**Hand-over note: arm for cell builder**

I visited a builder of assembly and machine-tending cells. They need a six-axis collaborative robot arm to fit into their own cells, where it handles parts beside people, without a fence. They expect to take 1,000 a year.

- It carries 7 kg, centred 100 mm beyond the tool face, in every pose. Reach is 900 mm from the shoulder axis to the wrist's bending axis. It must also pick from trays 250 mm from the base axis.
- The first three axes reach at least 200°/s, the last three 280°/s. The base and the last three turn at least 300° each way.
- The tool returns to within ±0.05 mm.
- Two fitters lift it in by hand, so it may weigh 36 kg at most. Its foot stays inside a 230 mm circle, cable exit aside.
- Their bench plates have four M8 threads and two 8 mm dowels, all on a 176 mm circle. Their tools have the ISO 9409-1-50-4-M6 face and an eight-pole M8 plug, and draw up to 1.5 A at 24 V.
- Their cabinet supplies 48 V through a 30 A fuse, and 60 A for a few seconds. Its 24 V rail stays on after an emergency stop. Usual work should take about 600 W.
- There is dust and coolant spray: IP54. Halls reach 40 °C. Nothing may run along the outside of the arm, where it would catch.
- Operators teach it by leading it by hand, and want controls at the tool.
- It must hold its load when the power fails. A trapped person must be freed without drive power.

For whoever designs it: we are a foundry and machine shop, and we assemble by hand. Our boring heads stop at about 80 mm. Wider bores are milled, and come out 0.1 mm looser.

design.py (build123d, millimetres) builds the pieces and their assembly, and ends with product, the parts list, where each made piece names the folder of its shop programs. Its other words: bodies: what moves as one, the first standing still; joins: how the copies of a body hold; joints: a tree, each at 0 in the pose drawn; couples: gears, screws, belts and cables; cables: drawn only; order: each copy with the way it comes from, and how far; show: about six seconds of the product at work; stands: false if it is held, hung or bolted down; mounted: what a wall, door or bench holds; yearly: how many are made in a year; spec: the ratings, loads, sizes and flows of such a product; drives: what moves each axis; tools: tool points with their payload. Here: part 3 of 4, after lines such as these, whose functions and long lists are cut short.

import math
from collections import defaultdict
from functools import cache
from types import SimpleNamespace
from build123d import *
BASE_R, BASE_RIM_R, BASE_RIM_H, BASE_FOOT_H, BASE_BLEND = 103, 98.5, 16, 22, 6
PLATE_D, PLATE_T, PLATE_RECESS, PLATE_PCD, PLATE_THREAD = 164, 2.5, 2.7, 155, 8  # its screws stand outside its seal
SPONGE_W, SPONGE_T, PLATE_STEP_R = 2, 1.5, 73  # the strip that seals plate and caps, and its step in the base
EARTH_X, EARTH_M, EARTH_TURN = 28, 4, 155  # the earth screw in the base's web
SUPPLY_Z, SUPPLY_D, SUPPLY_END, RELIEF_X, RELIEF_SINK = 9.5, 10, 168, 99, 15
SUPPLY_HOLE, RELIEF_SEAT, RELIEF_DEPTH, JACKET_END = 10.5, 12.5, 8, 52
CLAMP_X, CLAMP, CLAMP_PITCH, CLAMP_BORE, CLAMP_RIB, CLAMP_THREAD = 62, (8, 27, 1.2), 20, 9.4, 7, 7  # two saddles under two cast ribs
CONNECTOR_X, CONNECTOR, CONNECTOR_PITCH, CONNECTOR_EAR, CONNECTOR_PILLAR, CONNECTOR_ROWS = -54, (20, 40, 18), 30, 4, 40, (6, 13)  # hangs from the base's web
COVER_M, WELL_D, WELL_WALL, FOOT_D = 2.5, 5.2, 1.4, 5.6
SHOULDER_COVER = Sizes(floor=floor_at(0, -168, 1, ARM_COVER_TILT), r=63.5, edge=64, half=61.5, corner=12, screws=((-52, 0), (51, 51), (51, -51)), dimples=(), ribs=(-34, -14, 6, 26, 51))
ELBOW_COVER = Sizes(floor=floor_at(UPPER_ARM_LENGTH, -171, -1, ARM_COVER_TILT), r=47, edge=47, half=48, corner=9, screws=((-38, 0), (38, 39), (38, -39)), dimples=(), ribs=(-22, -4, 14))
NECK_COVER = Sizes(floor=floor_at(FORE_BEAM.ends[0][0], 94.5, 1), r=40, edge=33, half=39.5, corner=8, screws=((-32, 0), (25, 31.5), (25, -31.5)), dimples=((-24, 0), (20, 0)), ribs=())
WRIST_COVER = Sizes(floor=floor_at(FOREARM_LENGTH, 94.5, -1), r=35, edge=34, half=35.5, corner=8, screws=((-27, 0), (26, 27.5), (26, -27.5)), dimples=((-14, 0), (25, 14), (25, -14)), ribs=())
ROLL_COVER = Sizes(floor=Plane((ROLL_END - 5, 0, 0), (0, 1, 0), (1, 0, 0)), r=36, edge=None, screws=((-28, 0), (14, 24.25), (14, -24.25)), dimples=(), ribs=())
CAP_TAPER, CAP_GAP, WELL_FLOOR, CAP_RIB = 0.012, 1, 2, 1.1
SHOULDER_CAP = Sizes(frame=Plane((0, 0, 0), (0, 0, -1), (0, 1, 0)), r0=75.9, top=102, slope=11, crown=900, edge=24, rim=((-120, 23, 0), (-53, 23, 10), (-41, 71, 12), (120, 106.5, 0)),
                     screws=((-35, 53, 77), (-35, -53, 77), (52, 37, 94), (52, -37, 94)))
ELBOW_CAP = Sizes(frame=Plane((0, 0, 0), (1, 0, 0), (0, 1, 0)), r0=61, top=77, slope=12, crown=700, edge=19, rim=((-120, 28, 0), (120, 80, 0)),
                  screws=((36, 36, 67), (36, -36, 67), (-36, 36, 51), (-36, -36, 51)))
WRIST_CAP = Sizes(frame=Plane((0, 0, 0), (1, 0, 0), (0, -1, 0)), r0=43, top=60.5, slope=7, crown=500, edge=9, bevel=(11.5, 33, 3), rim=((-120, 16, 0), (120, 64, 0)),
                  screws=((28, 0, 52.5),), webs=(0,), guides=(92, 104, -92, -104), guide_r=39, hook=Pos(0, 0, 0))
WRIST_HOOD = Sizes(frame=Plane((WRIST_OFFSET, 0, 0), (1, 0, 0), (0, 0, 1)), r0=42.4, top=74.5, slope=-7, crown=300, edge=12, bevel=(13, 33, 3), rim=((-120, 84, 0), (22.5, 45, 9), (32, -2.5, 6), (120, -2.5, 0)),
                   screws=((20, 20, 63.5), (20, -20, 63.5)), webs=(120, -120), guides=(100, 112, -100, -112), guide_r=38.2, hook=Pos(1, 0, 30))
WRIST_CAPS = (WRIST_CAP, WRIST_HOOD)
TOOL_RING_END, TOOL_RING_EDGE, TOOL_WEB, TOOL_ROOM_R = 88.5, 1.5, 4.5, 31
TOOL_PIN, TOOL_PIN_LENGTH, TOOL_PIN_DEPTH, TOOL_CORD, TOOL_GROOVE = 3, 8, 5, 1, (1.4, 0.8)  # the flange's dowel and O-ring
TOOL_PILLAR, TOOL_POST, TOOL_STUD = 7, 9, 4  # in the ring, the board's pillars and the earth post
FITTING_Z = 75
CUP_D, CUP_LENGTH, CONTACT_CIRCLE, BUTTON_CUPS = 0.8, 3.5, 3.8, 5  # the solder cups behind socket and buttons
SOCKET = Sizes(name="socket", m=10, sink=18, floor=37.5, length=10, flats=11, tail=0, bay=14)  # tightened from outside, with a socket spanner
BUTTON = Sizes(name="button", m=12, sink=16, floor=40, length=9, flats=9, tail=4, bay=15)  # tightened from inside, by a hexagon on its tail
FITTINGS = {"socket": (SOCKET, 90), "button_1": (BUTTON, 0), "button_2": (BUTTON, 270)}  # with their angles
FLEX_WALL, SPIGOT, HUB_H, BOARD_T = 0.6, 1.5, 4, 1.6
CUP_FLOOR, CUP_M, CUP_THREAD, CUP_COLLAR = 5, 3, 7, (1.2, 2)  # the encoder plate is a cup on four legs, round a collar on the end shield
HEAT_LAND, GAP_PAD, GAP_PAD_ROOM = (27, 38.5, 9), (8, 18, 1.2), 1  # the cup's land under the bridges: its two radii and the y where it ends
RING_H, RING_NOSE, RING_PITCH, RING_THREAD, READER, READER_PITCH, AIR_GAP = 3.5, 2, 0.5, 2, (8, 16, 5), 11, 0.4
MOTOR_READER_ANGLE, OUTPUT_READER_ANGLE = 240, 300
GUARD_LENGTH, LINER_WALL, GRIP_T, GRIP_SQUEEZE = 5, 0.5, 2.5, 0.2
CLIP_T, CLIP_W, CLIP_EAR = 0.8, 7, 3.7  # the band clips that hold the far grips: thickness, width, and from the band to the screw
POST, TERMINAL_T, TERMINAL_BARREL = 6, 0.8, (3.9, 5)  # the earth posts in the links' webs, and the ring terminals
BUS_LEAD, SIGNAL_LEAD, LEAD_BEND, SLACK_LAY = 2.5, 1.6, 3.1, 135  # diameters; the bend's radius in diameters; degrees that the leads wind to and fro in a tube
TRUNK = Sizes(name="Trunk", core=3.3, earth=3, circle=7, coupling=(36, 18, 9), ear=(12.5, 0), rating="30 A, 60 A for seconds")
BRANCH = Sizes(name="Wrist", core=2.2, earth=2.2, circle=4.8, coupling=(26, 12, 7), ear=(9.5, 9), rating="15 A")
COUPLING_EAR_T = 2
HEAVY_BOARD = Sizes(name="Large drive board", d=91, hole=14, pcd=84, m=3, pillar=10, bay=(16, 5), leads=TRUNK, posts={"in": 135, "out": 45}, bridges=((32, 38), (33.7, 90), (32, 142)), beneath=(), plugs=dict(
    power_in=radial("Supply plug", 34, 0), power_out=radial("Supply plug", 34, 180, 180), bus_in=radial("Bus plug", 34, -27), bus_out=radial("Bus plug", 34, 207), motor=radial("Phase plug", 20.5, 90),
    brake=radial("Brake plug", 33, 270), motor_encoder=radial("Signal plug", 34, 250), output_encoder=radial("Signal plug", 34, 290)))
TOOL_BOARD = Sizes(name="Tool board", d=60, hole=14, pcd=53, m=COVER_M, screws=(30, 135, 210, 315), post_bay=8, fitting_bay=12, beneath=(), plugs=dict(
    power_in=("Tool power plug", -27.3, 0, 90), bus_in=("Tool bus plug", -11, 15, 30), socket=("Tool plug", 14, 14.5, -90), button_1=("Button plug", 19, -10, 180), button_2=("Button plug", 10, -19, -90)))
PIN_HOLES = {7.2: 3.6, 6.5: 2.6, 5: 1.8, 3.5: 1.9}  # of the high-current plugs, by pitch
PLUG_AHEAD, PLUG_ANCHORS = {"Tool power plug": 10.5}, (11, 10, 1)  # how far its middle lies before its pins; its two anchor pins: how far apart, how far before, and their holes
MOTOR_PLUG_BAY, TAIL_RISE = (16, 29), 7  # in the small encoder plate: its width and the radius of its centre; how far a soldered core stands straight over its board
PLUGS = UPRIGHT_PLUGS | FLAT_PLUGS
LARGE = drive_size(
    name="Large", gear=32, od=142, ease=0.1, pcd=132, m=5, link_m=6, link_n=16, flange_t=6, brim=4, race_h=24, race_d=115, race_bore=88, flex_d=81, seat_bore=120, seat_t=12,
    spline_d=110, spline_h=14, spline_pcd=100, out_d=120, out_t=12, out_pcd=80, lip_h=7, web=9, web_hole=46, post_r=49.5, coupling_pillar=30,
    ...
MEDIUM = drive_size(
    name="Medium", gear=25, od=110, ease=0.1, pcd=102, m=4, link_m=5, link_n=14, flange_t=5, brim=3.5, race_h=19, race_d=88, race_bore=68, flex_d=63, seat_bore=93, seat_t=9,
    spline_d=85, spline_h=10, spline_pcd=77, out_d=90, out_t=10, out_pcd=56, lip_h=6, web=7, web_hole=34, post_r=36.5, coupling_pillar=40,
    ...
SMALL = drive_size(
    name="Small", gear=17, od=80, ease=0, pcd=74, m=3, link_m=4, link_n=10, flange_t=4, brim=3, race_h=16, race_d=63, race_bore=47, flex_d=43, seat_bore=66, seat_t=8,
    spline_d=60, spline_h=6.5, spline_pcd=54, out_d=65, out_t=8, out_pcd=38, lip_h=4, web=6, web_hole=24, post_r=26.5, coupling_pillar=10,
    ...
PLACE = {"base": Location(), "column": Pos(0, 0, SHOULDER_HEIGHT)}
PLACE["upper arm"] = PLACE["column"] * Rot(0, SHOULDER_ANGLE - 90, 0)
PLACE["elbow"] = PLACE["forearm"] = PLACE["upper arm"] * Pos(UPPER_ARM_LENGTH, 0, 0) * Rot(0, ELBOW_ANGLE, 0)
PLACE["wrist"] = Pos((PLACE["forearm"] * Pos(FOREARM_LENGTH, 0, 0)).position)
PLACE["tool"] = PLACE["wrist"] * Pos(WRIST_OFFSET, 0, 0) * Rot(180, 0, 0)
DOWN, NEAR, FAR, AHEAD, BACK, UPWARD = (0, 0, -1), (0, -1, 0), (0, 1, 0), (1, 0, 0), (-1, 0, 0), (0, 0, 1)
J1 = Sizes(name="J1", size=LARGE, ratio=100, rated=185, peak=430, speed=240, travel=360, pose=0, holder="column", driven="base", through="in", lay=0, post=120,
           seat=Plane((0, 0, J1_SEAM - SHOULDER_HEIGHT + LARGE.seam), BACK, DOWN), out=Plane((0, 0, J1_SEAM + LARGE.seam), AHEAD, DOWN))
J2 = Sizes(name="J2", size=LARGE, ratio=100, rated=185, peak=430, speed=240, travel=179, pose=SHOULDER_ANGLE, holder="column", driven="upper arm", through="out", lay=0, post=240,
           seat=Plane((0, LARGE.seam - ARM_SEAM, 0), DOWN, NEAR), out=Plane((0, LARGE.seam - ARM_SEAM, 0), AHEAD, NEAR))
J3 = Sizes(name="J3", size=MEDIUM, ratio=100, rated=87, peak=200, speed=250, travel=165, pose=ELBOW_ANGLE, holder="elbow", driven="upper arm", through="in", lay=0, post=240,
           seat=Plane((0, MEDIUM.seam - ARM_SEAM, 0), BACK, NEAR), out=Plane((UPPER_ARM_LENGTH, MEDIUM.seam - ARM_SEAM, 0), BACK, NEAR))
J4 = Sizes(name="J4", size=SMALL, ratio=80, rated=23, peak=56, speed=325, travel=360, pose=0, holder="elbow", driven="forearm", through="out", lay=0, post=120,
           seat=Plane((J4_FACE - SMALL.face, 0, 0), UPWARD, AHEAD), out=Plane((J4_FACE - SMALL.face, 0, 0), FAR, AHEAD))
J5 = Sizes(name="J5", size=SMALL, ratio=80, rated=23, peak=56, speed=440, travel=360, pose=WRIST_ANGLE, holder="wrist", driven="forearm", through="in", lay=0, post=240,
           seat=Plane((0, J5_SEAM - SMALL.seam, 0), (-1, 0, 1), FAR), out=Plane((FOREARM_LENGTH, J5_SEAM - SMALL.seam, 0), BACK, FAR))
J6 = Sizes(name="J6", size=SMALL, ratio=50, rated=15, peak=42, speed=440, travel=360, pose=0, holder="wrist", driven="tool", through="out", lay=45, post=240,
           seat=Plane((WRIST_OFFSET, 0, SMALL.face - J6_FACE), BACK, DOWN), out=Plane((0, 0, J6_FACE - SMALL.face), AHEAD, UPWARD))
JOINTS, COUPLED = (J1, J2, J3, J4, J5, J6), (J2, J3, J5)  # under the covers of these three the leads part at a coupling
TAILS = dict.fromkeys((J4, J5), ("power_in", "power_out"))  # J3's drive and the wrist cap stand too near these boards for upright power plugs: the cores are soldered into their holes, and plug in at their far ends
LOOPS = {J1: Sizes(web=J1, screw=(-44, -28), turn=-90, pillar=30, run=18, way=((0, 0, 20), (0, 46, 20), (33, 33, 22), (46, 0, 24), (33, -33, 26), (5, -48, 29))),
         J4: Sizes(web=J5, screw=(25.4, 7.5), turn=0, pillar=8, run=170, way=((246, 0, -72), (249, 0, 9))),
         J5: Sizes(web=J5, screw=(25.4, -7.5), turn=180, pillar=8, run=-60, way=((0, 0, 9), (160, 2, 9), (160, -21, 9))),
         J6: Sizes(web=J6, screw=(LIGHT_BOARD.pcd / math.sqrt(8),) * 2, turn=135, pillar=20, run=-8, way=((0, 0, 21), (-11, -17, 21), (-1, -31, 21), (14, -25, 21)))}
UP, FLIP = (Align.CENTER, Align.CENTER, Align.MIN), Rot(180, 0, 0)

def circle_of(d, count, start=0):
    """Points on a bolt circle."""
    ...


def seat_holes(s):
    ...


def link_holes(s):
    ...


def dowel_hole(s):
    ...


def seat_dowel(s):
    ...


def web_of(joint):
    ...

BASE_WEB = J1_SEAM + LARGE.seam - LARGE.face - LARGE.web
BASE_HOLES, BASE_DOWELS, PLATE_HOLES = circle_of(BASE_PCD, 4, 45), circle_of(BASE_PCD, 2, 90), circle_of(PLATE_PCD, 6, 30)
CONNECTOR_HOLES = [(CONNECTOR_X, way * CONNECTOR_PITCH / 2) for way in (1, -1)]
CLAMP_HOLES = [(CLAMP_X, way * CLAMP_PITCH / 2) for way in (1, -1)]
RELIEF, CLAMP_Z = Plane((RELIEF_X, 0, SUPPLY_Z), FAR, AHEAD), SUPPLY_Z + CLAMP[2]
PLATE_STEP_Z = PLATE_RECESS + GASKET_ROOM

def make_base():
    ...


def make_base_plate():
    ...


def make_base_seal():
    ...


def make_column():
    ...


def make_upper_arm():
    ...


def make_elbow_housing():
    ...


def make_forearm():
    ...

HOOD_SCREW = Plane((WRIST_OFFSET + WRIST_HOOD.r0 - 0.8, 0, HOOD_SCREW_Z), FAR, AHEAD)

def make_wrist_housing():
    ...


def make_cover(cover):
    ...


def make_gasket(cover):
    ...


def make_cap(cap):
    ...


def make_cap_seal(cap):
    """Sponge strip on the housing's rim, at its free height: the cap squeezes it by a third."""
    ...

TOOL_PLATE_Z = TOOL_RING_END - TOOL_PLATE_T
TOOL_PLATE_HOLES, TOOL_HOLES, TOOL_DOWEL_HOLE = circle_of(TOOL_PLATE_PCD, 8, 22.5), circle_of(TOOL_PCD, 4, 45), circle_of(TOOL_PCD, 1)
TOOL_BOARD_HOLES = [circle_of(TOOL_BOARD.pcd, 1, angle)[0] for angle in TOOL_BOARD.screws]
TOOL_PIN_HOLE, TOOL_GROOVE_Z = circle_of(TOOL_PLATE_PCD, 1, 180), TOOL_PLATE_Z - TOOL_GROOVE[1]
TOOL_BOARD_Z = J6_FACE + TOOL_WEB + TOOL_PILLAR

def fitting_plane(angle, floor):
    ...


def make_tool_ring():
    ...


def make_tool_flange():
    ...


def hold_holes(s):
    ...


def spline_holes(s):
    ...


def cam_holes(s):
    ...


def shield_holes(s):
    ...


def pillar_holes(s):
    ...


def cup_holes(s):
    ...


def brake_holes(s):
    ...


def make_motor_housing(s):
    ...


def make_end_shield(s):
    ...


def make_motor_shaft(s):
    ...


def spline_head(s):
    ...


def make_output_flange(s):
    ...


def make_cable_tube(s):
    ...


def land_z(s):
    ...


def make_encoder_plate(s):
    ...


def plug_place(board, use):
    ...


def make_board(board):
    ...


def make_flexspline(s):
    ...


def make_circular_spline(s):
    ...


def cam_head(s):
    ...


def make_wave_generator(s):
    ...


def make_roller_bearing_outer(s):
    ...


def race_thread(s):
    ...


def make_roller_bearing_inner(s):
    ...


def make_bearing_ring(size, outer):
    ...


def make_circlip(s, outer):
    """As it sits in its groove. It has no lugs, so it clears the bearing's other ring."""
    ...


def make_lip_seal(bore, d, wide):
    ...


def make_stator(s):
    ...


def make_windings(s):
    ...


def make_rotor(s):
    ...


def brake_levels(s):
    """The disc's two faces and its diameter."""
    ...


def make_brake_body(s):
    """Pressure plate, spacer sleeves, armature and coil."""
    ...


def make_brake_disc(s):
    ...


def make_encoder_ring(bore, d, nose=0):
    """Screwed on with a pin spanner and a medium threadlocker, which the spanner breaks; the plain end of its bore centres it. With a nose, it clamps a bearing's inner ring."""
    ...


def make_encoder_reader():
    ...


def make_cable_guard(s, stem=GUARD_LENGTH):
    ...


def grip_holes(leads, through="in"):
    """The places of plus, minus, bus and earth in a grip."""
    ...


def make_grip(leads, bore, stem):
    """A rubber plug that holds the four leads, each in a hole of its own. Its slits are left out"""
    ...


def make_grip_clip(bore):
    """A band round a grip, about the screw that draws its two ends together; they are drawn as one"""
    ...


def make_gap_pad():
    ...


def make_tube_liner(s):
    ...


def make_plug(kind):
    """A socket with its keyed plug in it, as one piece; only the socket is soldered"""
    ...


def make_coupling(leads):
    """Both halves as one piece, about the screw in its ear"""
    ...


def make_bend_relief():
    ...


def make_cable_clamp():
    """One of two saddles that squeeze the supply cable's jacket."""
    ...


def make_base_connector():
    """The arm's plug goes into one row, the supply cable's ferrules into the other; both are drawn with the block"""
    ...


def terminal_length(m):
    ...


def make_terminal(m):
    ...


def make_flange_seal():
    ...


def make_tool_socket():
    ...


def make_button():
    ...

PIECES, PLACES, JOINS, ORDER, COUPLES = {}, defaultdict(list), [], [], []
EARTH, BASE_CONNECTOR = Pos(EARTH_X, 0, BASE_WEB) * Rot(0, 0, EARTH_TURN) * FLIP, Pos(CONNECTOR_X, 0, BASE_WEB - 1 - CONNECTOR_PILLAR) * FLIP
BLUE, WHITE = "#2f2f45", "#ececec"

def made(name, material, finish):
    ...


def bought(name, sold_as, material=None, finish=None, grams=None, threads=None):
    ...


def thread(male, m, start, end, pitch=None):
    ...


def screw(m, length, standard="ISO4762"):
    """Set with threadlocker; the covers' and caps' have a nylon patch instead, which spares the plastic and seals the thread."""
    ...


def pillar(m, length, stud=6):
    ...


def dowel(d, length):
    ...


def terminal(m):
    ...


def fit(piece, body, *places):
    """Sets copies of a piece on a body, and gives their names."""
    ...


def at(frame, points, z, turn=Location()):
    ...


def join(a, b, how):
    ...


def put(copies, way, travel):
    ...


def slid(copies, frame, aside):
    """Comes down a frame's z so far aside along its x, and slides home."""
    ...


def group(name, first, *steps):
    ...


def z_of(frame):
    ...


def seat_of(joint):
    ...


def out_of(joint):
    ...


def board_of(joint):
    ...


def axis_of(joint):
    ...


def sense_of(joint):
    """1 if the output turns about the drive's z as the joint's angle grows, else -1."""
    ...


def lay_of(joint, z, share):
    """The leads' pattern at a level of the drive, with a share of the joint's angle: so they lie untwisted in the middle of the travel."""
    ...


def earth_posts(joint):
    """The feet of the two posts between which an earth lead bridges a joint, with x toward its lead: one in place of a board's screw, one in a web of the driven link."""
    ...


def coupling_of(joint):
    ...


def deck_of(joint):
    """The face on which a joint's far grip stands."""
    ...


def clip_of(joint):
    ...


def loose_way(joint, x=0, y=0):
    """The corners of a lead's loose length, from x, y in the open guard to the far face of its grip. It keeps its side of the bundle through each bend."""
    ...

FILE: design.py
def far_grip_of(joint):
    *_, before, face = loose_way(joint)
    way, beside = (face - before).normalized(), loose_way(joint, y=1)[-1] - face
    return Plane(face - way * GRIP_T, beside.cross(way), way).location


def grommet(name, bore):
    return bought(name, f"slit rubber grommet for four leads, for a {bore} bore", "rubber NBR", "black rubber", round(bore**2 / 130, 1))


def fit_far_grip(joint, body, m):
    """The steps that set a pillar and screw the far grip's clip to it. The leads are laid into the grip with the joint in the middle of its travel."""
    s, ear, place, high = joint.size, clip_of(joint), far_grip_of(joint), LOOPS[joint].pillar
    clip = fit(bought(f"{s.name} grip clip", f"band clip {s.tube_bore} x {CLIP_W}, zinc-plated steel", "mild steel S235", "zinc steel", round(0.14 * s.tube_bore + 0.7, 1)), body, ear)
    grip = fit(grommet(f"{s.name} cable grip", s.tube_bore), body, place)
    join(grip, clip, "clamp")
    return [put(fit(pillar(m, high), body, ear * Pos(0, 0, -high)), z_of(ear), 100), put(group(f"{joint.name} far grip", clip, put(grip, z_of(place), 15)), z_of(ear), 100),
            put(fit(screw(m, 6), body, ear * Pos(0, 0, 2 * CLIP_T)), z_of(ear), 100)]


def fit_post(body, foot, m, length, stud=6):
    """The steps that set an earth post and screw a ring terminal to it."""
    top = foot * Pos(0, 0, length)
    return [put(fit(piece, body, place), z_of(foot), 100) for piece, place in ((pillar(m, length, stud), foot), (terminal(3), top), (screw(m, 6 if m == COVER_M else 5), top * Pos(0, 0, TERMINAL_T)))]


def ball_bearing(name, size, inner_body, inner_place, outer_body, outer_place):
    bore, d, wide = size
    sold_as, grams = f"sealed thin section ball bearing {bore} x {d} x {wide}", round(0.0021 * (d * d - bore * bore) * wide, 1)
    return (fit(bought(f"{name} inner ring", sold_as, "bearing steel", "ground steel", grams), inner_body, inner_place),
            fit(bought(f"{name} outer ring", sold_as, "bearing steel", "ground steel", grams), outer_body, outer_place))


def fit_board(board, body, frame, name, grip=(), tails=()):
    bare = fit(made(board.name, "FR4", "green"), body, frame)
    plugs, hanging = [], []
    for use, (kind, *_) in board.plugs.items():
        if use in tails:
            continue
        poles, pitch, length, width, height, rating = PLUGS[kind]
        piece = bought(kind, f"keyed board socket with plug, {poles} poles at {pitch} mm, {rating}", "PA6", "yellow plastic" if pitch in PIN_HOLES else "white plastic", round(0.003 * length * width * height, 1))
        (hanging if use in board.beneath else plugs).extend(fit(piece, body, frame * plug_place(board, use)))
    join(plugs + hanging, bare, "solder")
    join(grip, bare, "press")
    return group(name, bare, put([*plugs, *grip], z_of(frame), 30), *[put([plug], -z_of(frame), 30) for plug in hanging])


def fit_drive(joint):
    """Builds one joint's drive on the bench, and wires it there."""
    s, size, fixed, driven, spun = joint.size, joint.size.name, joint.holder, joint.driven, f"{joint.name} rotor"
    seat, out = seat_of(joint), out_of(joint)
    front, rear, far, m = z_of(seat), -z_of(seat), s.face - s.board_z + 40, s.board.m
    gear = f"strain wave reducer, high-torque hat component set {s.gear} with pilots, {joint.ratio} to 1"
    set_name = f"{size} {joint.ratio}:1" if s is SMALL else size
    roller = f"sealed crossed roller bearing {s.race_bore} x {s.od} x {s.race_h}, with screw holes and pilot bores"
    motor = f"frameless torque motor {s.stator_d} x {s.stack}, bore {s.rotor_bore}, {s.torque} N m, 48 V {s.motor_watts} W, wound for {s.rpm} rpm"
    brake = f"hollow spring-applied brake {s.brake_torque} N m, {s.brake_d} x {s.brake_h}, lifts at 24 V, held at 10 V 1.2 W"

    housing = fit(made(f"{size} motor housing", "aluminium 6061-T6", "aluminium"), fixed, seat)
    seal = fit(bought(f"{size} shaft seal", "low-friction rotary shaft seal {} x {} x {}, FKM with a PTFE-lined lip".format(*s.seal), "rubber FKM", "brown rubber", s.seal[1] / 8), fixed, seat * Pos(0, 0, SPIGOT + s.seal[2]) * FLIP)
    stator = fit(bought(f"{size} motor stator", motor, "laminated silicon steel", "steel", s.grams["stack"]), fixed, seat)
    coils = fit(bought(f"{size} motor windings", motor, "copper, potted", "copper", s.grams["coils"]), fixed, seat)
    rotor = fit(bought(f"{size} motor rotor", motor, "steel ring with neodymium magnets", "nickel", s.grams["rotor"]), spun, seat)
    flexspline = fit(bought(f"{set_name} flexspline", gear, "alloy steel", "grey steel", s.grams["flexspline"]), fixed, seat)
    spline = fit(bought(f"{set_name} circular spline", gear, "ductile iron", "grey steel", s.grams["spline"]), driven, out)
    cam = fit(bought(f"{set_name} wave generator", gear, "steel", "bright steel", s.grams["cam"]), spun, seat)
    outer = fit(bought(f"{size} roller bearing outer ring", roller, "bearing steel", "ground steel", s.grams["outer"]), fixed, seat)
    threads = [thread(False, s.m, (x, y, s.spline_z), (x, y, s.spline_z - race_thread(s))) for x, y in spline_holes(s)]
    inner = fit(bought(f"{size} roller bearing inner ring", roller, "bearing steel", "ground steel", s.grams["inner"], threads), driven, out)
    shaft = fit(made(f"{size} motor shaft", "steel C45", "blackened steel"), spun, seat)
    ahead = ball_bearing(f"{size} front bearing", s.front_bearing, spun, seat * Pos(0, 0, s.spline_top), driven, out * Pos(0, 0, s.spline_top))
    back = ball_bearing(f"{size} rear bearing", s.rear_bearing, spun, place := seat * Pos(0, 0, s.bearing_z), fixed, place)
    shaft_clip, bore_clip = [
        fit(bought(f"{size} {use} circlip", f"flat-wire {use} circlip {series} {d} x {s.circlip[0]}, groove {groove}", "spring steel", "blackened steel", round(0.024 * d * math.prod(s.circlip), 1)), body, seat * Pos(0, 0, z))
        for use, series, d, groove, body, z in zip(("shaft", "bore"), ("SW", "SB"), s.rear_bearing, s.grooves, (spun, fixed), (s.bearing_z - s.circlip[0], s.shield_z))]
    tail = ball_bearing(f"{size} tail bearing", s.tail_bearing, driven, out * (down := Pos(0, 0, s.plate_z - s.tail_bearing[2])), fixed, seat * down)
    shield = fit(made(f"{size} end shield", "aluminium 6061-T6", "aluminium"), fixed, seat)
    flange = fit(made(f"{size} output flange", "aluminium 7075-T6", "grey anodised aluminium"), driven, out)
    tube = fit(made(f"{size} cable tube", "stainless steel 304", "stainless steel"), driven, out)
    pin = dowel(s.m, 2 * s.m + 2)
    seat_pin, link_pin = fit(pin, fixed, *at(seat, seat_dowel(s), -s.m - 1.2)), fit(pin, driven, *at(out, dowel_hole(s), s.face - s.m - 1))
    coil = fit(bought(f"{size} brake body", brake, "mild steel S235", "zinc steel", s.grams["brake"]), fixed, seat)
    disc = fit(bought(f"{size} brake disc", brake, "steel with friction linings", "black", s.grams["disc"]), spun, seat * Pos(0, 0, brake_levels(s)[1]))
    rings = []
    for use, bore, bits, nose, body, place in (("motor", s.front_bearing[0], 18, 0, spun, seat * Pos(0, 0, s.plate_z + 1)), ("output", s.tail_bearing[0], 20, RING_NOSE, driven, out * Pos(0, 0, s.tube_end + 0.5))):
        threads = [thread(False, bore, (0, 0, 0), (0, 0, RING_THREAD + nose), RING_PITCH)]
        sold_as = f"magnetic encoder ring {s.ring_d} on a hub threaded M{bore}x{RING_PITCH}, absolute {bits} bit"
        rings.append(fit(bought(f"{size} {use} encoder ring", sold_as, "stainless steel", "black", round(s.ring_d / (2.5 if nose else 3), 1), threads), body, place))
    plate = fit(made(f"{size} encoder plate", "aluminium 6061-T6", "aluminium"), fixed, seat)
    readers, reader_screws = [], []
    for place in (seat * Rot(0, 0, MOTOR_READER_ANGLE) * Pos(s.reader_r, 0, s.plate_z), seat * Rot(0, 0, OUTPUT_READER_ANGLE) * Pos(s.reader_r, 0, s.plate_end) * FLIP):
        readers.append(fit(bought("Encoder reader", "absolute magnetic encoder reader, 3.3 V, SSI", "PA6", "black plastic", 2), fixed, place))
        reader_screws.append(fit(screw(2, 6), fixed, *at(place, [(0, READER_PITCH / 2), (0, -READER_PITCH / 2)], READER[2] - 2.5)))
    bush = lambda name: bought(name, f"rubber cable bush for a {s.tube_bore} bore", "rubber NBR", "black rubber", s.tube_bore / 10)
    guard = fit(bush(f"{size} cable guard"), driven, out * Pos(0, 0, s.tube_end) * FLIP)
    liner = fit(bought(f"{size} tube liner", f"thin-wall PTFE sleeve {s.tube_bore} x {LINER_WALL}, cut to length", "PTFE", "white plastic", round(0.4 * s.tube_bore, 1)), driven, out)
    at_mouth = bush(f"{size} cable guard") if joint in LOOPS and joint is not J6 else grommet(f"{size} cable grip", s.tube_bore)
    in_board = bought("Board guard", f"short rubber cable bush for a {s.board.hole} hole", "rubber NBR", "black rubber", 0.3) if joint is J6 else grommet(s.board.name.replace("drive board", "board grip"), s.board.hole)
    tube_grip = fit(at_mouth, driven, lay_of(joint, s.face + HUB_H, 1))
    board_grip = fit(in_board, fixed, lay_of(joint, s.board_z - BOARD_T, 0) * Rot(0, 180, 0))
    pads = []
    if s.board is HEAVY_BOARD:
        pad = bought("Gap pad", "self-adhesive thermal gap pad {} x {} x {}, 5 W/mK".format(*GAP_PAD), "silicone", "grey rubber", 0.5)
        pads = fit(pad, fixed, *[seat * Rot(0, 0, angle) * Pos(r, 0, land_z(s)) * FLIP for r, angle in s.board.bridges])
    post = earth_posts(joint)[0]
    taken = [post, deck_of(J6) * Pos(*LOOPS[J6].screw)]
    board_screws = [place for place in at(seat, pillar_holes(s), s.board_z - BOARD_T, FLIP) if all((place.position - foot.position).length > 1 for foot in taken)]

    # The encoder rings' glue is their threadlocker. Shaft and lip seals are drawn at their bores' sizes, without their oversize; the gear's flanges are bedded on a film of sealant
    for a, b, how in ((seal, housing, "press"), (stator, housing, "glue"), (seat_pin, housing, "press"), (rotor, shaft, "glue"), (tube, flange, "glue"), (link_pin, flange, "press"),
                      (ahead[0], shaft, "press"), (back[0], shaft, "press"), (back[1], shield, "glue"), (shaft_clip, shaft, "snap"), (bore_clip, shield, "snap"),
                      (guard + tube_grip, tube, "press"), (pads, plate, "glue"), (rings[0], shaft, "glue"), (rings[1], tube, "glue")):
        join(a, b, how)
    joint.motor, joint.gear = stator + rotor, cam + spline

    armature = group(f"{joint.name} shaft and rotor", shaft, put(rotor, rear, 90))  # bonded, then balanced on its journals in two planes to G6.3, with putty in the waist and behind the magnets
    bearing = group(f"{joint.name} end shield", shield, put(back[0] + back[1], front, 20), put(bore_clip, front, 20))
    output = group(f"{joint.name} output", flange, put(link_pin, front, 20), put(tube, rear, 40))
    sensing = group(f"{joint.name} encoder plate", plate, put(readers[0], front, 40), put(reader_screws[0], front, 40), put(readers[1], rear, 20), put(reader_screws[1], rear, 20))
    board = fit_board(s.board, fixed, board_of(joint), f"{joint.name} board", board_grip, TAILS.get(joint, ()))
    return group(
        f"{joint.name} drive", housing, put(seat_pin, front, 20), put(seal, front, 20), put(stator + coils, rear, 60), put(flexspline, front, 20), put(outer + inner, front, 60),
        put(fit(screw(s.m, s.screws["hold"]), fixed, *at(seat, hold_holes(s), s.screws["hold"] + 0.5)), front, 60), put(spline, front, 30), put(armature, rear, far), put(cam, front, 40),
        put(fit(screw(s.cam_m, s.screws["cam"]), spun, *at(seat, cam_holes(s), cam_head(s))), front, 40), put(bearing, rear, 60), put(shaft_clip, rear, 60),
        put(fit(screw(m, s.screws["shield"]), fixed, *at(seat, shield_holes(s), s.shield_end, FLIP)), rear, 60), put(ahead[0] + ahead[1], front, 20), put(output, front, far),
        put(fit(screw(s.m, s.screws["spline"]), driven, *at(out, spline_holes(s), spline_head(s))), front, 50), put(coil + disc, rear, 60),
        put(fit(screw(m, s.screws["brake"]), fixed, *at(seat, brake_holes(s), s.shield_end - s.brake_h, FLIP)), rear, 60), put(rings[0], rear, 30), put(tail[0] + tail[1], rear, 30), put(sensing, rear, 60),
        put(fit(screw(CUP_M, s.screws["cup"]), fixed, *at(seat, cup_holes(s), s.plate_end, FLIP)), rear, 60), put(rings[1], rear, 30), put(guard, rear, 30),
        put(fit(pillar(m, s.board.pillar), fixed, *at(seat, pillar_holes(s), s.plate_end, FLIP)) + pads, rear, 30), put(board, rear, 30), put(fit(screw(m, 6), fixed, *board_screws), rear, 30),
        *fit_post(fixed, post, m, s.board.pillar), *(fit_far_grip(joint, fixed, m) if joint is J6 else ()), put(liner, front, far), put(tube_grip, front, 20))


def seat_drive(joint, link):
    """The steps that put a drive into its link, from the seam."""
    s, seat = joint.size, seat_of(joint)
    drive = fit_drive(joint)
    seal = bought(f"{s.name} lip seal", f"rotary shaft seal {s.out_d} x {s.od + 1} x {s.lip_h}, NBR, moulded to order", "rubber NBR", "black rubber", s.od / 5)
    seal = fit(seal, joint.holder, seat * Pos(0, 0, s.lip_z))
    join(seal, link, "press")
    screws = fit(screw(s.m, s.screws["seat"]), joint.holder, *at(seat, seat_holes(s), s.race_top))
    return put(drive, z_of(seat), s.face - s.board_z + 60), put(screws, z_of(seat), 90), put(seal, z_of(seat), 40)


def screw_link(joint):
    """The steps that screw a link to a drive's output, earth it, and fix the leads' far grips and coupling to it."""
    s, out, body, leads = joint.size, out_of(joint), joint.driven, joint.size.board.leads
    web, post = (TOOL_WEB, (TOOL_POST, TOOL_STUD)) if joint is J6 else (s.web, (POST,))
    steps = [put(fit(screw(s.link_m, s.screws["link"]), body, *at(out, link_holes(s), s.face + web)), z_of(out), 120)]
    for served in (other for other in JOINTS if web_of(other) is joint):
        steps += fit_post(body, earth_posts(served)[1], 3, *post)
        if served in LOOPS and served is not J6:
            steps += fit_far_grip(served, body, 3)
    if joint in COUPLED:
        ear = coupling_of(joint)
        coupling = bought(f"{leads.name} coupling", f"keyed, latching in-line connector pair with a screw ear, 2 poles {leads.rating}, and 6 signal poles", "PA6", "black plastic", round(0.002 * math.prod(leads.coupling), 1))
        steps += [put(fit(pillar(3, s.coupling_pillar), body, ear * Pos(0, 0, -s.coupling_pillar)), z_of(out), 100), slid(fit(coupling, body, ear), out, CLIP_W / 2 if joint is J5 else -leads.coupling[0] / 2),
                  put(fit(screw(3, 6), body, ear * Pos(0, 0, COUPLING_EAR_T)), z_of(out), 100)]
    return steps


def fit_cover(name, cover, body, link):
    floor = PLACE[body] * cover.floor.location
    gasket = fit(made(f"{name} gasket", "foam", "black foam"), body, floor)
    join(gasket, link, "glue")  # it is self-adhesive
    return [put(gasket, z_of(floor), 30), put(fit(made(f"{name} cover", "PC-ABS", f"{BLUE} plastic"), body, floor), z_of(floor), 30),
            put(fit(screw(COVER_M, 6), body, *at(floor, cover.screws, WELL_FLOOR)), z_of(floor), 30)]


def sponge(name, body, place, link):
    strip = fit(bought(f"{name} seal", f"self-adhesive silicone sponge strip {SPONGE_W} x {SPONGE_T}", "foam", "black foam", 1), body, place)
    join(strip, link, "glue")
    return strip


def fit_cap(name, cap, body, link):
    frame = PLACE[body] * cap.frame.location
    shell = fit(made(name, "PC-ABS", f"{WHITE} plastic"), body, frame)
    if cap in WRIST_CAPS:
        join(shell, link, "snap")
    return [put(sponge(name, body, frame, link), z_of(frame), 110), put(shell, z_of(frame), 110),
            put(fit(screw(COVER_M, 8), body, *[frame * Pos(x, y, z + WELL_FLOOR) for x, y, z in cap.screws]), z_of(frame), 40)]


def casting(name, body):
    return fit(made(name, "aluminium A356", f"{BLUE} paint"), body, PLACE[body])

def fit_robot():
    base, column, upper_arm, elbow, forearm, wrist = map(casting, ("Base", "Column", "Upper arm", "Elbow housing", "Forearm", "Wrist housing"), PLACE)
    column_group = group("column", column, *seat_drive(J1, column), *seat_drive(J2, column))
    elbow_group = group("elbow", elbow, *seat_drive(J4, elbow), *seat_drive(J3, elbow))
    wrist_group = group("wrist", wrist, *seat_drive(J5, wrist), *seat_drive(J6, wrist))

    tool = PLACE["tool"]
    flange = fit(made("Tool flange", "aluminium 7075-T6", "polished aluminium"), "tool", tool)
    board = fit_board(TOOL_BOARD, "tool", tool * Pos(0, 0, TOOL_BOARD_Z), "tool board")
    ring = fit(made("Tool ring", "aluminium 6061-T6", "polished aluminium"), "tool", tool)
    pin = fit(dowel(TOOL_PIN, TOOL_PIN_LENGTH), "tool", *at(tool, TOOL_PIN_HOLE, TOOL_PLATE_Z - TOOL_PIN_DEPTH))
    join(pin, ring, "press")
    cord = fit(bought("Flange seal", f"ORING {2 * TOOL_ROOM_R}x{TOOL_CORD}"), "tool", tool * Pos(0, 0, TOOL_PLATE_Z - TOOL_GROOVE[1] / 2))
    threads = lambda fitting: [thread(True, fitting.m, (0, 0, 0), (0, 0, -fitting.length))]
    kinds = {SOCKET: bought("Tool socket", "M8 panel socket, 8 poles, front mounting, IP67", "nickel-plated brass", "dark nickel", 8, threads(SOCKET)),
             BUTTON: bought("Button", "sealed momentary push button 12 mm, 24 V, IP67", "stainless steel", "stainless steel", 8, threads(BUTTON))}
    fittings = [put(fit(kinds[fitting], "tool", place := tool * fitting_plane(angle, fitting.floor).location), z_of(place), 25) for fitting, angle in FITTINGS.values()]
    ring = group("tool ring", ring, put(pin, DOWN, 20), *fittings)

    floor, clamp = Pos(0, 0, PLATE_RECESS - PLATE_T), Pos(CLAMP_X, 0, SUPPLY_Z)
    connector = bought("Base connector", f"spring terminal block with a keyed plug, 2 poles {TRUNK.rating}, and 6 signal poles", "PA6", "black plastic", 22)
    saddle = bought("Cable clamp", f"cable saddle for a {SUPPLY_D} cable, zinc-plated steel", "mild steel S235", "zinc steel", 2.3)
    relief = fit(bought("Bend relief", f"rubber bend relief, moulded onto the {SUPPLY_D} supply cable", "rubber NBR", "black rubber", 4), "base", RELIEF.location)
    join(relief, base, "press")
    from_below = lambda piece, *places: put(fit(piece, "base", *places), DOWN, 100)
    skirt = PLACE["wrist"] * HOOD_SCREW.location

    # The drives come with their leads: threaded through tube and grips before the contacts go into the plugs, and plugged to the boards of J1 and J4, which lie deep in their links.
    # The power cores of J4 and J5 are soldered to their boards on the bench. All else is plugged in the open: in the base, under the caps and covers, and in the tool ring. The leads have no steps of their own
    # The supply cable is pushed in with its cores bare, clamped, and wired to the connector and the earth screw; the base plate is only a lid.
    # Service: plugs, couplings and the boards of J2 and J3 are reached under caps and covers; the other boards come out with their drives, which then get a new lip seal.
    steps = [{"put": base}, put(column_group, UPWARD, 60), *screw_link(J1),
             from_below(pillar(3, CONNECTOR_PILLAR), *at(Location(), CONNECTOR_HOLES, BASE_WEB - 1, FLIP)), from_below(connector, BASE_CONNECTOR),
             from_below(screw(3, 10), *at(Location(), CONNECTOR_HOLES, BASE_CONNECTOR.position.Z - CONNECTOR_EAR, FLIP)),
             from_below(saddle, clamp), put(relief, AHEAD, 30), from_below(saddle, clamp * FLIP), from_below(screw(3, 8), *at(Location(), CLAMP_HOLES, SUPPLY_Z - CLAMP[2], FLIP)),
             from_below(terminal(EARTH_M), EARTH), from_below(screw(EARTH_M, 8), EARTH * Pos(0, 0, TERMINAL_T)), put(sponge("Base", "base", Pos(0, 0, PLATE_STEP_Z), base), DOWN, 20),
             from_below(made("Base plate", "aluminium 5052-H32", "aluminium"), floor), from_below(screw(3, 8, "ISO10642"), *at(floor, PLATE_HOLES, 0.1, FLIP)),
             put(upper_arm, NEAR, 60), *screw_link(J2), put(elbow_group, FAR, 60), *screw_link(J3),
             put(forearm, z_of(out_of(J4)), 120), *screw_link(J4), put(wrist_group, NEAR, 60), *screw_link(J5), put(ring, DOWN, 30), *(tool_link := screw_link(J6))[:2],
             put(fit(pillar(COVER_M, TOOL_PILLAR, TOOL_STUD), "tool", *at(tool, TOOL_BOARD_HOLES, TOOL_BOARD_Z - TOOL_PILLAR)), DOWN, 40), put(board, DOWN, 30),
             put(fit(screw(COVER_M, 6), "tool", *at(tool, TOOL_BOARD_HOLES, TOOL_BOARD_Z + BOARD_T)), DOWN, 30), *tool_link[2:], put(cord, DOWN, 20),
             put(flange, DOWN, 30), put(fit(screw(3, 8, "ISO10642"), "tool", *at(tool, TOOL_PLATE_HOLES, TOOL_RING_END - 0.1)), DOWN, 30),
             *fit_cover("Shoulder", SHOULDER_COVER, "upper arm", upper_arm), *fit_cover("Elbow", ELBOW_COVER, "upper arm", upper_arm),
             *fit_cover("Roll", ROLL_COVER, "forearm", forearm), *fit_cover("Neck", NECK_COVER, "forearm", forearm), *fit_cover("Wrist", WRIST_COVER, "forearm", forearm),
             *fit_cap("Shoulder cap", SHOULDER_CAP, "column", column), *fit_cap("Elbow cap", ELBOW_CAP, "elbow", elbow),
             *fit_cap("Wrist cap", WRIST_CAP, "wrist", wrist), *fit_cap("Wrist hood", WRIST_HOOD, "wrist", wrist),
             put(fit(screw(COVER_M, 6, "ISO7380"), "wrist", skirt), z_of(skirt), 20)]
    ORDER.extend(steps)


# ================================================================ cables
PLUS, MINUS, BUS, EARTH_CORE = range(4)
COLOURS = ("red rubber", "black rubber", "green rubber", "yellow rubber")
# For plus, minus and bus. In the column: the level at which each crosses under J2. In the elbow: the x and y at which it passes J3's board.
# In the wrist: x and z beside J5, x and y beside J6, the level between them, and how much higher than need be it crosses J6's board
COLUMN_WAYS = (-61.5, -58, -54)
ELBOW_WAYS = ((49, 20), (50, 20), (50, 24))
WRIST_WAYS = (((35, -7.5), (46, -14), 8, 2.5), ((34, -11), (48.5, -18.5), 4, 0), ((31, -18), (52, -23.5), 0, 0))
CONNECTOR_POLES, BUS_RISE = (0, -3.5, 3.5), 3  # across the base connector; before J5's coupling the bus lead crosses so far over the cores
WRIST_NECK_Y, LEAD_OUT, COUPLING_TURN, GRIP_OUT = -33, 14, 9.5, 5  # the last three: straight lengths before a plug, before J5's coupling, and behind a far grip or a hanging plug
# Over J6's board, from its far grip: the corners of plus, minus, bus and earth
HOOD_WAYS = (((-3, 22, 18), (-12, 6, 24)), ((-3, 26, 21), (-14, 10, 25)), ((-3, 22, 26), (-13, 19, 26)), ((-3, 18, 20), (-10, 4, 12), (-2, -8, 10)))


def spot(body, frame, *xyz):
    return body, (frame * Pos(*xyz)).position


def local(frame, corner):
    return (frame.inverse() * Pos(corner[1])).position


def shifted(corner, x=None, y=None, z=None):
    """A corner, moved along its link's axes."""
    body = corner[0]
    return spot(body, PLACE[body], *[old if new is None else new for old, new in zip(local(PLACE[body], corner), (x, y, z))])


def lead(d, finish, corners):
    """A cable from corner to corner, with a bend at each."""
    legs = [b - a for (_, a), (_, b) in zip(corners, corners[1:])]
    needs = [0, *[max(LEAD_BEND * d * math.tan(math.radians(a.get_angle(b)) / 2), d) for a, b in zip(legs, legs[1:])], 0]
    room, ways = [min(leg.length / max(a + b, d), 1) for leg, a, b in zip(legs, needs, needs[1:])], [leg.normalized() for leg in legs]
    points = [(*corners[0], ways[0])]
    for k, (body, corner) in enumerate(corners[1:-1]):
        back = needs[k + 1] * min(room[k:k + 2])
        points += [(body, corner - ways[k] * back, ways[k]), (body, corner + ways[k + 1] * back, ways[k + 1])]
    points.append((*corners[-1], ways[-1]))
    points = [b for a, b in zip([None] + points, points) if not a or (b[1] - a[1]).length > 0.3]
    return {"d": d, "finish": finish, "through": [[body, [round(v, 2) for v in p], [round(v, 3) for v in way]] for body, p, way in points]}


def thickness(leads, core):
    return (leads.core, leads.core, BUS_LEAD, leads.earth)[core]


def from_plug(joint, use, pole, d, more=0):
    """Up from a plug on a drive's board, to the first bend; pole counts from the plug's middle."""
    board = joint.size.board
    _, pitch, _, _, height, _ = PLUGS[board.plugs[use][0]]
    start, straight = (0, TAIL_RISE) if use in TAILS.get(joint, ()) else (height, height)
    return [spot(joint.holder, board_of(joint) * plug_place(board, use), pole * pitch, 0, z) for z in (start, straight + LEAD_BEND * d + more)]


def from_board(joint, end, core, leads=None, more=0):
    """A core of the chain, from the plug at which it comes in or goes out."""
    use, pole = (f"bus_{end}", 0) if core == BUS else (f"power_{end}", core - 0.5)
    return from_plug(joint, use, pole, thickness(leads or joint.size.board.leads, core), more)


def through_tube(joint, core, start, end):
    """From a start over the board through the tube, wound to and fro for slack, to an end beyond the output. Where the joint has a far grip, the loose length lies between."""
    s, shares = joint.size, [k / 10 for k in range(11)]
    x, y = grip_holes(s.board.leads, joint.through)[core]
    wound = [spot(joint.holder if t < 0.5 else joint.driven, lay_of(joint, s.tube_end + (s.spline_top - s.tube_end) * t, t) * Rot(0, 0, SLACK_LAY * math.sin(math.pi * t)**2), x, y, 0) for t in shares]
    over, beyond = [[spot(body, lay_of(joint, local(seat_of(joint), corner).Z, share), x, y, 0)] for body, corner, share in ((joint.holder, start[-1], 0), (joint.driven, end[0], 1))]
    if joint in LOOPS:
        _, *loose, face = loose_way(joint, x, y)
        loose.append(face + z_of(far_grip_of(joint)) * GRIP_OUT)
        if joint is J6:
            over = [*[spot(joint.holder, deck_of(joint), *corner) for corner in HOOD_WAYS[core][::-1]], *[(joint.holder, corner) for corner in loose[::-1]]]
        else:
            beyond = [(joint.driven, corner) for corner in loose]
    return [*start, *over, *wound, *beyond, *end]


def side(joint, core):
    """Beyond a joint's output the three lie side by side."""
    return (1 - core) * joint.size.board.leads.circle / 2 * (1 if joint.through == "in" else -1)


def at_coupling(joint, core, way, beyond=0, rise=0):
    """way: -1 for the end toward the joint, 1 for the other."""
    (length, _, high), (aside, along) = joint.size.board.leads.coupling, joint.size.board.leads.ear
    return spot(joint.driven, coupling_of(joint), way * (length / 2 + beyond) - along, side(joint, core) - aside, high / 2 + rise)


def at_connector(core, row, beyond=0):
    return spot("base", BASE_CONNECTOR, CONNECTOR[0] / 2 + beyond, CONNECTOR_POLES[core], CONNECTOR_ROWS[row])


def at_tool_plug(use, pole=0):
    kind = TOOL_BOARD.plugs[use][0]
    _, pitch, _, width, height, _ = PLUGS[kind]
    return spot("tool", PLACE["tool"] * Pos(0, 0, TOOL_BOARD_Z) * plug_place(TOOL_BOARD, use), pole * pitch, -PLUG_AHEAD.get(kind, 0) - width / 2, height / 2)


def at_terminal(body, ring, m=3, beyond=0):
    return spot(body, ring, terminal_length(m) + beyond, 0, TERMINAL_BARREL[0] / 2)


def at_jacket(core, beyond=0):
    (z, y), = circle_of(BRANCH.circle, 1, (0, 90, 270, 180)[core])
    return spot("base", Location(), JACKET_END - beyond, y * (1 + beyond / LEAD_OUT), SUPPLY_Z - z)


def chain(core):
    """Plus, minus or bus: from the supply cable's jacket from board to board, to the tool board."""
    pigtail = lambda joint, *end: through_tube(joint, core, from_board(joint, joint.through, core), end)
    supply = [at_jacket(core), at_jacket(core, LEAD_OUT), at_connector(core, 1, LEAD_OUT), at_connector(core, 1)]
    start, end, z = from_board(J1, "out", core), from_board(J2, "in", core), COLUMN_WAYS[core]
    column = [start[0], shifted(start[0], z=z), shifted(end[1], z=z), *end[::-1]]
    upper_arm = [at_coupling(J2, core, 1), at_coupling(J2, core, 1, LEAD_OUT), at_coupling(J3, core, 1, LEAD_OUT), at_coupling(J3, core, 1)]
    start, end, (x, y) = from_board(J3, "out", core, BRANCH), from_board(J4, "in", core), ELBOW_WAYS[core]
    elbow = [*start, shifted(start[1], x=x), shifted(start[1], x=x, y=y), *end[::-1]]
    forearm, hairpin = [pigtail(joint, at_coupling(J5, core, way, COUPLING_TURN + side(J5, core), BUS_RISE * (core == BUS)), at_coupling(J5, core, way)) for joint, way in ((J4, 1), (J5, -1))]
    (x0, z0), (x1, y1), z1, more = WRIST_WAYS[core]
    start, end = from_board(J5, "out", core), from_board(J6, "in", core, more=more)
    wrist = [*start, shifted(start[1], x=x0, z=z0), shifted(start[1], x0, WRIST_NECK_Y, z0), shifted(end[1], x1, y1, z1), shifted(end[1], x1, y1), *end[::-1]]
    tool = pigtail(J6, at_tool_plug("bus_in") if core == BUS else at_tool_plug("power_in", core - 0.5))
    trunk = (supply, pigtail(J1, at_connector(core, 0, LEAD_OUT + CONNECTOR_POLES[core]), at_connector(core, 0)), column, pigtail(J2, at_coupling(J2, core, -1)), upper_arm, pigtail(J3, at_coupling(J3, core, -1)))
    branch = (elbow, forearm, hairpin, wrist, tool)
    return [lead(thickness(leads, core), COLOURS[core], way) for leads, ways in ((TRUNK, trunk), (BRANCH, branch)) for way in ways]


def earth_leads():
    """The supply cable's earth core to the base, and a lead across each joint."""
    over = at_terminal("base", EARTH, EARTH_M, 10)
    cables = [(TRUNK, [at_jacket(EARTH_CORE), at_jacket(EARTH_CORE, LEAD_OUT), shifted(over, z=2 * BASE_FOOT_H), over, at_terminal("base", EARTH, EARTH_M)])]
    for joint in JOINTS:
        board, (inner, outer) = joint.size.board, earth_posts(joint)
        start, ring = at_terminal(joint.holder, inner * Pos(0, 0, board.pillar)), outer * Pos(0, 0, TOOL_POST if joint is J6 else POST)
        end = [at_terminal(joint.driven, ring, beyond=COUPLING_TURN)] * (joint in LOOPS and joint is not J6) + [at_terminal(joint.driven, ring)]
        cables.append((board.leads, through_tube(joint, EARTH_CORE, [start], end)))
    return [lead(leads.earth, COLOURS[EARTH_CORE], way) for leads, way in cables]


def drive_leads(joint):
    """The motor's three cores through one bay, brake and encoders through the other: all within the board's circle, so the wired drive passes its seat."""
    s, seat = joint.size, seat_of(joint)
    rim, place = (s.board.d - s.board.bay[1]) / 2 + 0.4, lambda *xyz: spot(joint.holder, seat, *xyz)
    reader = lambda angle, way, z: spot(joint.holder, seat * Rot(0, 0, angle), s.reader_r + READER[0] / 2, way * READER_PITCH / 2, z)
    ways = [("motor", pole, s.motor_core, "blue rubber", place(x := pole * (s.motor_core + 0.05), (s.stator_d - s.motor_core) / 2 - 2, s.shield_z + 1), (x, rim, s.shield_end - s.leg / 2)) for pole in (-1, 0, 1)]
    for use, x, start, finish in (("brake", 0, place(0, -s.brake_d / 2, s.shield_end - s.brake_h + 3), "red rubber"),
                                  ("motor_encoder", -SIGNAL_LEAD - 0.05, reader(MOTOR_READER_ANGLE, 1, s.plate_z + 4), "grey rubber"),
                                  ("output_encoder", SIGNAL_LEAD + 0.05, reader(OUTPUT_READER_ANGLE, -1, s.plate_end - 1.5), "grey rubber")):
        ways.append((use, 0, SIGNAL_LEAD, finish, start, (x, -rim, local(seat, start).Z)))
    cables = []
    for use, pole, d, finish, start, (x, y, z) in ways:
        end = from_plug(joint, use, pole, d, more=GRIP_OUT * (use in s.board.beneath))
        past_board = [] if use in s.board.beneath else [place(x, y, z), place(x, y, local(seat, end[1]).Z)]
        cables.append(lead(d, finish, [start, *past_board, *end[::-1]]))
    return cables


def tool_leads():
    """From the solder cups of socket and buttons up through the board's bays, and round into their plugs: two leads of four cores from the socket, and two single cores from each button."""
    cables = []
    for use, (fitting, angle) in FITTINGS.items():
        frame, cups = PLACE["tool"] * Rot(0, 0, angle), fitting.floor - fitting.length - fitting.tail - CUP_LENGTH
        d, apart, poles = (SIGNAL_LEAD, CONTACT_CIRCLE, 1) if fitting is SOCKET else (CUP_D, BUTTON_CUPS, 0.5)
        for end in (at_tool_plug(use, poles), at_tool_plug(use, -poles)):
            (x, y, z), middle = local(frame, end), local(frame, at_tool_plug(use))
            across = math.copysign(apart / 2, y * (x - middle.X))
            corners = [(cups, across, FITTING_Z), (cups - 2.2, across, FITTING_Z), (x, across + math.copysign(1.5, y), z)]
            cables.append(lead(d, "grey rubber", [*[spot("tool", frame, *corner) for corner in corners], end]))
    return cables


def axes():
    """The six axes, and a hinge for each motor's rotor, which turns with its output at one more than the gear's ratio."""
    links, hinges, rotors = list(PLACE), [], []
    for joint, parent, child in zip(JOINTS, links, links[1:]):
        seat = seat_of(joint)
        centre = tuple((seat * Pos(0, 0, joint.size.spline_z)).position)
        hinges.append({"name": joint.name, "type": "hinge", "on": parent, "moves": child, "at": centre, "axis": tuple(axis_of(joint)), "range": [-joint.travel - joint.pose, joint.travel - joint.pose]})
        rotors.append({"name": f"{joint.name} rotor", "type": "hinge", "on": joint.holder, "moves": f"{joint.name} rotor", "at": tuple(seat.position), "axis": tuple(z_of(seat))})
        COUPLES.append({"follows": f"{joint.name} rotor", "drive": joint.name, "ratio": sense_of(joint) * (joint.ratio + 1), "between": joint.gear, "unit": True})
    return hinges + rotors


fit_robot()

if __name__ == "__main__":
    assembly = Compound(children=[
        PLACES["Base"][0] * make_base(),  # Base-1
        PLACES["Column"][0] * make_column(),  # Column-1
        PLACES["Upper arm"][0] * make_upper_arm(),  # Upper arm-1
        PLACES["Elbow housing"][0] * make_elbow_housing(),  # Elbow housing-1
        PLACES["Forearm"][0] * make_forearm(),  # Forearm-1
        PLACES["Wrist housing"][0] * make_wrist_housing(),  # Wrist housing-1
        *[place * make_encoder_reader() for place in PLACES["Encoder reader"]],  # Encoder reader
        *[place * make_plug("Supply plug") for place in PLACES["Supply plug"]],  # Supply plug
        *[place * make_plug("Signal plug") for place in PLACES["Signal plug"]],  # Signal plug
        *[place * make_plug("Bus plug") for place in PLACES["Bus plug"]],  # Bus plug
        *[place * make_plug("Phase plug") for place in PLACES["Phase plug"]],  # Phase plug
        *[place * make_plug("Brake plug") for place in PLACES["Brake plug"]],  # Brake plug
        *[place * make_plug("Power plug") for place in PLACES["Power plug"]],  # Power plug
        *[place * make_plug("Motor plug") for place in PLACES["Motor plug"]],  # Motor plug
        PLACES["Tool flange"][0] * make_tool_flange(),  # Tool flange-1
        PLACES["Tool board"][0] * make_board(TOOL_BOARD),  # Tool board-1
        PLACES["Tool plug"][0] * make_plug("Tool plug"),  # Tool plug-1
        PLACES["Tool power plug"][0] * make_plug("Tool power plug"),  # Tool power plug-1
        PLACES["Tool bus plug"][0] * make_plug("Tool bus plug"),  # Tool bus plug-1
        *[place * make_plug("Button plug") for place in PLACES["Button plug"]],  # Button plug
        PLACES["Tool ring"][0] * make_tool_ring(),  # Tool ring-1
        PLACES["Flange seal"][0] * make_flange_seal(),  # Flange seal-1
        PLACES["Tool socket"][0] * make_tool_socket(),  # Tool socket-1
        *[place * make_button() for place in PLACES["Button"]],  # Button
        PLACES["Base connector"][0] * make_base_connector(),  # Base connector-1
        *[place * make_cable_clamp() for place in PLACES["Cable clamp"]],  # Cable clamp
        PLACES["Base plate"][0] * make_base_plate(),  # Base plate-1
        PLACES["Bend relief"][0] * make_bend_relief(),  # Bend relief-1
        PLACES["Earth terminal"][0] * make_terminal(EARTH_M),  # Earth terminal-1
        *[place * make_terminal(3) for place in PLACES["Bonding terminal"]],  # Bonding terminal
        PLACES["Base seal"][0] * make_base_seal(),  # Base seal-1
        *[place * make_coupling(TRUNK) for place in PLACES["Trunk coupling"]],  # Trunk coupling
        PLACES["Wrist coupling"][0] * make_coupling(BRANCH),  # Wrist coupling-1
        *[place * make_gap_pad() for place in PLACES["Gap pad"]],  # Gap pad
        PLACES["Shoulder gasket"][0] * make_gasket(SHOULDER_COVER),  # Shoulder gasket-1
        PLACES["Shoulder cover"][0] * make_cover(SHOULDER_COVER),  # Shoulder cover-1
        PLACES["Elbow gasket"][0] * make_gasket(ELBOW_COVER),  # Elbow gasket-1
        PLACES["Elbow cover"][0] * make_cover(ELBOW_COVER),  # Elbow cover-1
        PLACES["Roll gasket"][0] * make_gasket(ROLL_COVER),  # Roll gasket-1
        PLACES["Roll cover"][0] * make_cover(ROLL_COVER),  # Roll cover-1
        PLACES["Neck gasket"][0] * make_gasket(NECK_COVER),  # Neck gasket-1
        PLACES["Neck cover"][0] * make_cover(NECK_COVER),  # Neck cover-1
        PLACES["Wrist gasket"][0] * make_gasket(WRIST_COVER),  # Wrist gasket-1
        PLACES["Wrist cover"][0] * make_cover(WRIST_COVER),  # Wrist cover-1
        PLACES["Shoulder cap"][0] * make_cap(SHOULDER_CAP),  # Shoulder cap-1
        PLACES["Shoulder cap seal"][0] * make_cap_seal(SHOULDER_CAP),  # Shoulder cap seal-1
        PLACES["Elbow cap"][0] * make_cap(ELBOW_CAP),  # Elbow cap-1
        PLACES["Elbow cap seal"][0] * make_cap_seal(ELBOW_CAP),  # Elbow cap seal-1
        PLACES["Wrist cap"][0] * make_cap(WRIST_CAP),  # Wrist cap-1
        PLACES["Wrist cap seal"][0] * make_cap_seal(WRIST_CAP),  # Wrist cap seal-1
        PLACES["Wrist hood"][0] * make_cap(WRIST_HOOD),  # Wrist hood-1
        PLACES["Wrist hood seal"][0] * make_cap_seal(WRIST_HOOD),  # Wrist hood seal-1
        *[place * make_motor_housing(LARGE) for place in PLACES["Large motor housing"]],  # Large motor housing
        *[place * make_lip_seal(*LARGE.seal) for place in PLACES["Large shaft seal"]],  # Large shaft seal
        *[place * make_stator(LARGE) for place in PLACES["Large motor stator"]],  # Large motor stator
        *[place * make_windings(LARGE) for place in PLACES["Large motor windings"]],  # Large motor windings
        *[place * make_rotor(LARGE) for place in PLACES["Large motor rotor"]],  # Large motor rotor
        *[place * make_flexspline(LARGE) for place in PLACES["Large flexspline"]],  # Large flexspline
        *[place * make_circular_spline(LARGE) for place in PLACES["Large circular spline"]],  # Large circular spline
        *[place * make_wave_generator(LARGE) for place in PLACES["Large wave generator"]],  # Large wave generator
        *[place * make_roller_bearing_outer(LARGE) for place in PLACES["Large roller bearing outer ring"]],  # Large roller bearing outer ring
        *[place * make_roller_bearing_inner(LARGE) for place in PLACES["Large roller bearing inner ring"]],  # Large roller bearing inner ring
        *[place * make_motor_shaft(LARGE) for place in PLACES["Large motor shaft"]],  # Large motor shaft
        *[place * make_bearing_ring(LARGE.front_bearing, outer=False) for place in PLACES["Large front bearing inner ring"]],  # Large front bearing inner ring
        *[place * make_bearing_ring(LARGE.front_bearing, outer=True) for place in PLACES["Large front bearing outer ring"]],  # Large front bearing outer ring
        *[place * make_bearing_ring(LARGE.rear_bearing, outer=False) for place in PLACES["Large rear bearing inner ring"]],  # Large rear bearing inner ring

        *[place * make_bearing_ring(LARGE.rear_bearing, outer=True) for place in PLACES["Large rear bearing outer ring"]],  # Large rear bearing outer ring
        *[place * make_bearing_ring(LARGE.tail_bearing, outer=False) for place in PLACES["Large tail bearing inner ring"]],  # Large tail bearing inner ring
        *[place * make_bearing_ring(LARGE.tail_bearing, outer=True) for place in PLACES["Large tail bearing outer ring"]],  # Large tail bearing outer ring
        *[place * make_end_shield(LARGE) for place in PLACES["Large end shield"]],  # Large end shield
        *[place * make_output_flange(LARGE) for place in PLACES["Large output flange"]],  # Large output flange
        *[place * make_cable_tube(LARGE) for place in PLACES["Large cable tube"]],  # Large cable tube
        *[place * make_brake_body(LARGE) for place in PLACES["Large brake body"]],  # Large brake body
        *[place * make_brake_disc(LARGE) for place in PLACES["Large brake disc"]],  # Large brake disc
        *[place * make_encoder_ring(LARGE.front_bearing[0], LARGE.ring_d) for place in PLACES["Large motor encoder ring"]],  # Large motor encoder ring
        *[place * make_encoder_ring(LARGE.tail_bearing[0], LARGE.ring_d, RING_NOSE) for place in PLACES["Large output encoder ring"]],  # Large output encoder ring
        *[place * make_encoder_plate(LARGE) for place in PLACES["Large encoder plate"]],  # Large encoder plate
        *[place * make_circlip(LARGE, outer=False) for place in PLACES["Large shaft circlip"]],  # Large shaft circlip
        *[place * make_circlip(LARGE, outer=True) for place in PLACES["Large bore circlip"]],  # Large bore circlip
        PLACES["Large grip clip"][0] * make_grip_clip(LARGE.tube_bore),  # Large grip clip-1
        *[place * make_cable_guard(LARGE) for place in PLACES["Large cable guard"]],  # Large cable guard
        *[place * make_grip(TRUNK, LARGE.tube_bore, GUARD_LENGTH) for place in PLACES["Large cable grip"]],  # Large cable grip
        *[place * make_grip(TRUNK, HEAVY_BOARD.hole, GRIP_T) for place in PLACES["Large board grip"]],  # Large board grip
        *[place * make_tube_liner(LARGE) for place in PLACES["Large tube liner"]],  # Large tube liner
        *[place * make_board(HEAVY_BOARD) for place in PLACES["Large drive board"]],  # Large drive board
        *[place * make_lip_seal(LARGE.out_d, LARGE.od + 1, LARGE.lip_h) for place in PLACES["Large lip seal"]],  # Large lip seal
        PLACES["Medium motor housing"][0] * make_motor_housing(MEDIUM),  # Medium motor housing-1
        PLACES["Medium shaft seal"][0] * make_lip_seal(*MEDIUM.seal),  # Medium shaft seal-1
        PLACES["Medium motor stator"][0] * make_stator(MEDIUM),  # Medium motor stator-1
        PLACES["Medium motor windings"][0] * make_windings(MEDIUM),  # Medium motor windings-1
        PLACES["Medium motor rotor"][0] * make_rotor(MEDIUM),  # Medium motor rotor-1
        PLACES["Medium flexspline"][0] * make_flexspline(MEDIUM),  # Medium flexspline-1
        PLACES["Medium circular spline"][0] * make_circular_spline(MEDIUM),  # Medium circular spline-1
        PLACES["Medium wave generator"][0] * make_wave_generator(MEDIUM),  # Medium wave generator-1
        PLACES["Medium roller bearing outer ring"][0] * make_roller_bearing_outer(MEDIUM),  # Medium roller bearing outer ring-1
        PLACES["Medium roller bearing inner ring"][0] * make_roller_bearing_inner(MEDIUM),  # Medium roller bearing inner ring-1
        PLACES["Medium motor shaft"][0] * make_motor_shaft(MEDIUM),  # Medium motor shaft-1
        PLACES["Medium front bearing inner ring"][0] * make_bearing_ring(MEDIUM.front_bearing, outer=False),  # Medium front bearing inner ring-1
        PLACES["Medium front bearing outer ring"][0] * make_bearing_ring(MEDIUM.front_bearing, outer=True),  # Medium front bearing outer ring-1
        PLACES["Medium rear bearing inner ring"][0] * make_bearing_ring(MEDIUM.rear_bearing, outer=False),  # Medium rear bearing inner ring-1
        PLACES["Medium rear bearing outer ring"][0] * make_bearing_ring(MEDIUM.rear_bearing, outer=True),  # Medium rear bearing outer ring-1
        PLACES["Medium tail bearing inner ring"][0] * make_bearing_ring(MEDIUM.tail_bearing, outer=False),  # Medium tail bearing inner ring-1
        PLACES["Medium tail bearing outer ring"][0] * make_bearing_ring(MEDIUM.tail_bearing, outer=True),  # Medium tail bearing outer ring-1
        PLACES["Medium end shield"][0] * make_end_shield(MEDIUM),  # Medium end shield-1
        PLACES["Medium output flange"][0] * make_output_flange(MEDIUM),  # Medium output flange-1
        PLACES["Medium cable tube"][0] * make_cable_tube(MEDIUM),  # Medium cable tube-1
        PLACES["Medium brake body"][0] * make_brake_body(MEDIUM),  # Medium brake body-1
        PLACES["Medium brake disc"][0] * make_brake_disc(MEDIUM),  # Medium brake disc-1
        PLACES["Medium motor encoder ring"][0] * make_encoder_ring(MEDIUM.front_bearing[0], MEDIUM.ring_d),  # Medium motor encoder ring-1
        PLACES["Medium output encoder ring"][0] * make_encoder_ring(MEDIUM.tail_bearing[0], MEDIUM.ring_d, RING_NOSE),  # Medium output encoder ring-1
        PLACES["Medium encoder plate"][0] * make_encoder_plate(MEDIUM),  # Medium encoder plate-1
        PLACES["Medium shaft circlip"][0] * make_circlip(MEDIUM, outer=False),  # Medium shaft circlip-1
        PLACES["Medium bore circlip"][0] * make_circlip(MEDIUM, outer=True),  # Medium bore circlip-1
        PLACES["Medium cable guard"][0] * make_cable_guard(MEDIUM),  # Medium cable guard-1
        PLACES["Medium cable grip"][0] * make_grip(TRUNK, MEDIUM.tube_bore, GUARD_LENGTH),  # Medium cable grip-1
        PLACES["Medium tube liner"][0] * make_tube_liner(MEDIUM),  # Medium tube liner-1
        PLACES["Medium lip seal"][0] * make_lip_seal(MEDIUM.out_d, MEDIUM.od + 1, MEDIUM.lip_h),  # Medium lip seal-1
        *[place * make_motor_housing(SMALL) for place in PLACES["Small motor housing"]],  # Small motor housing
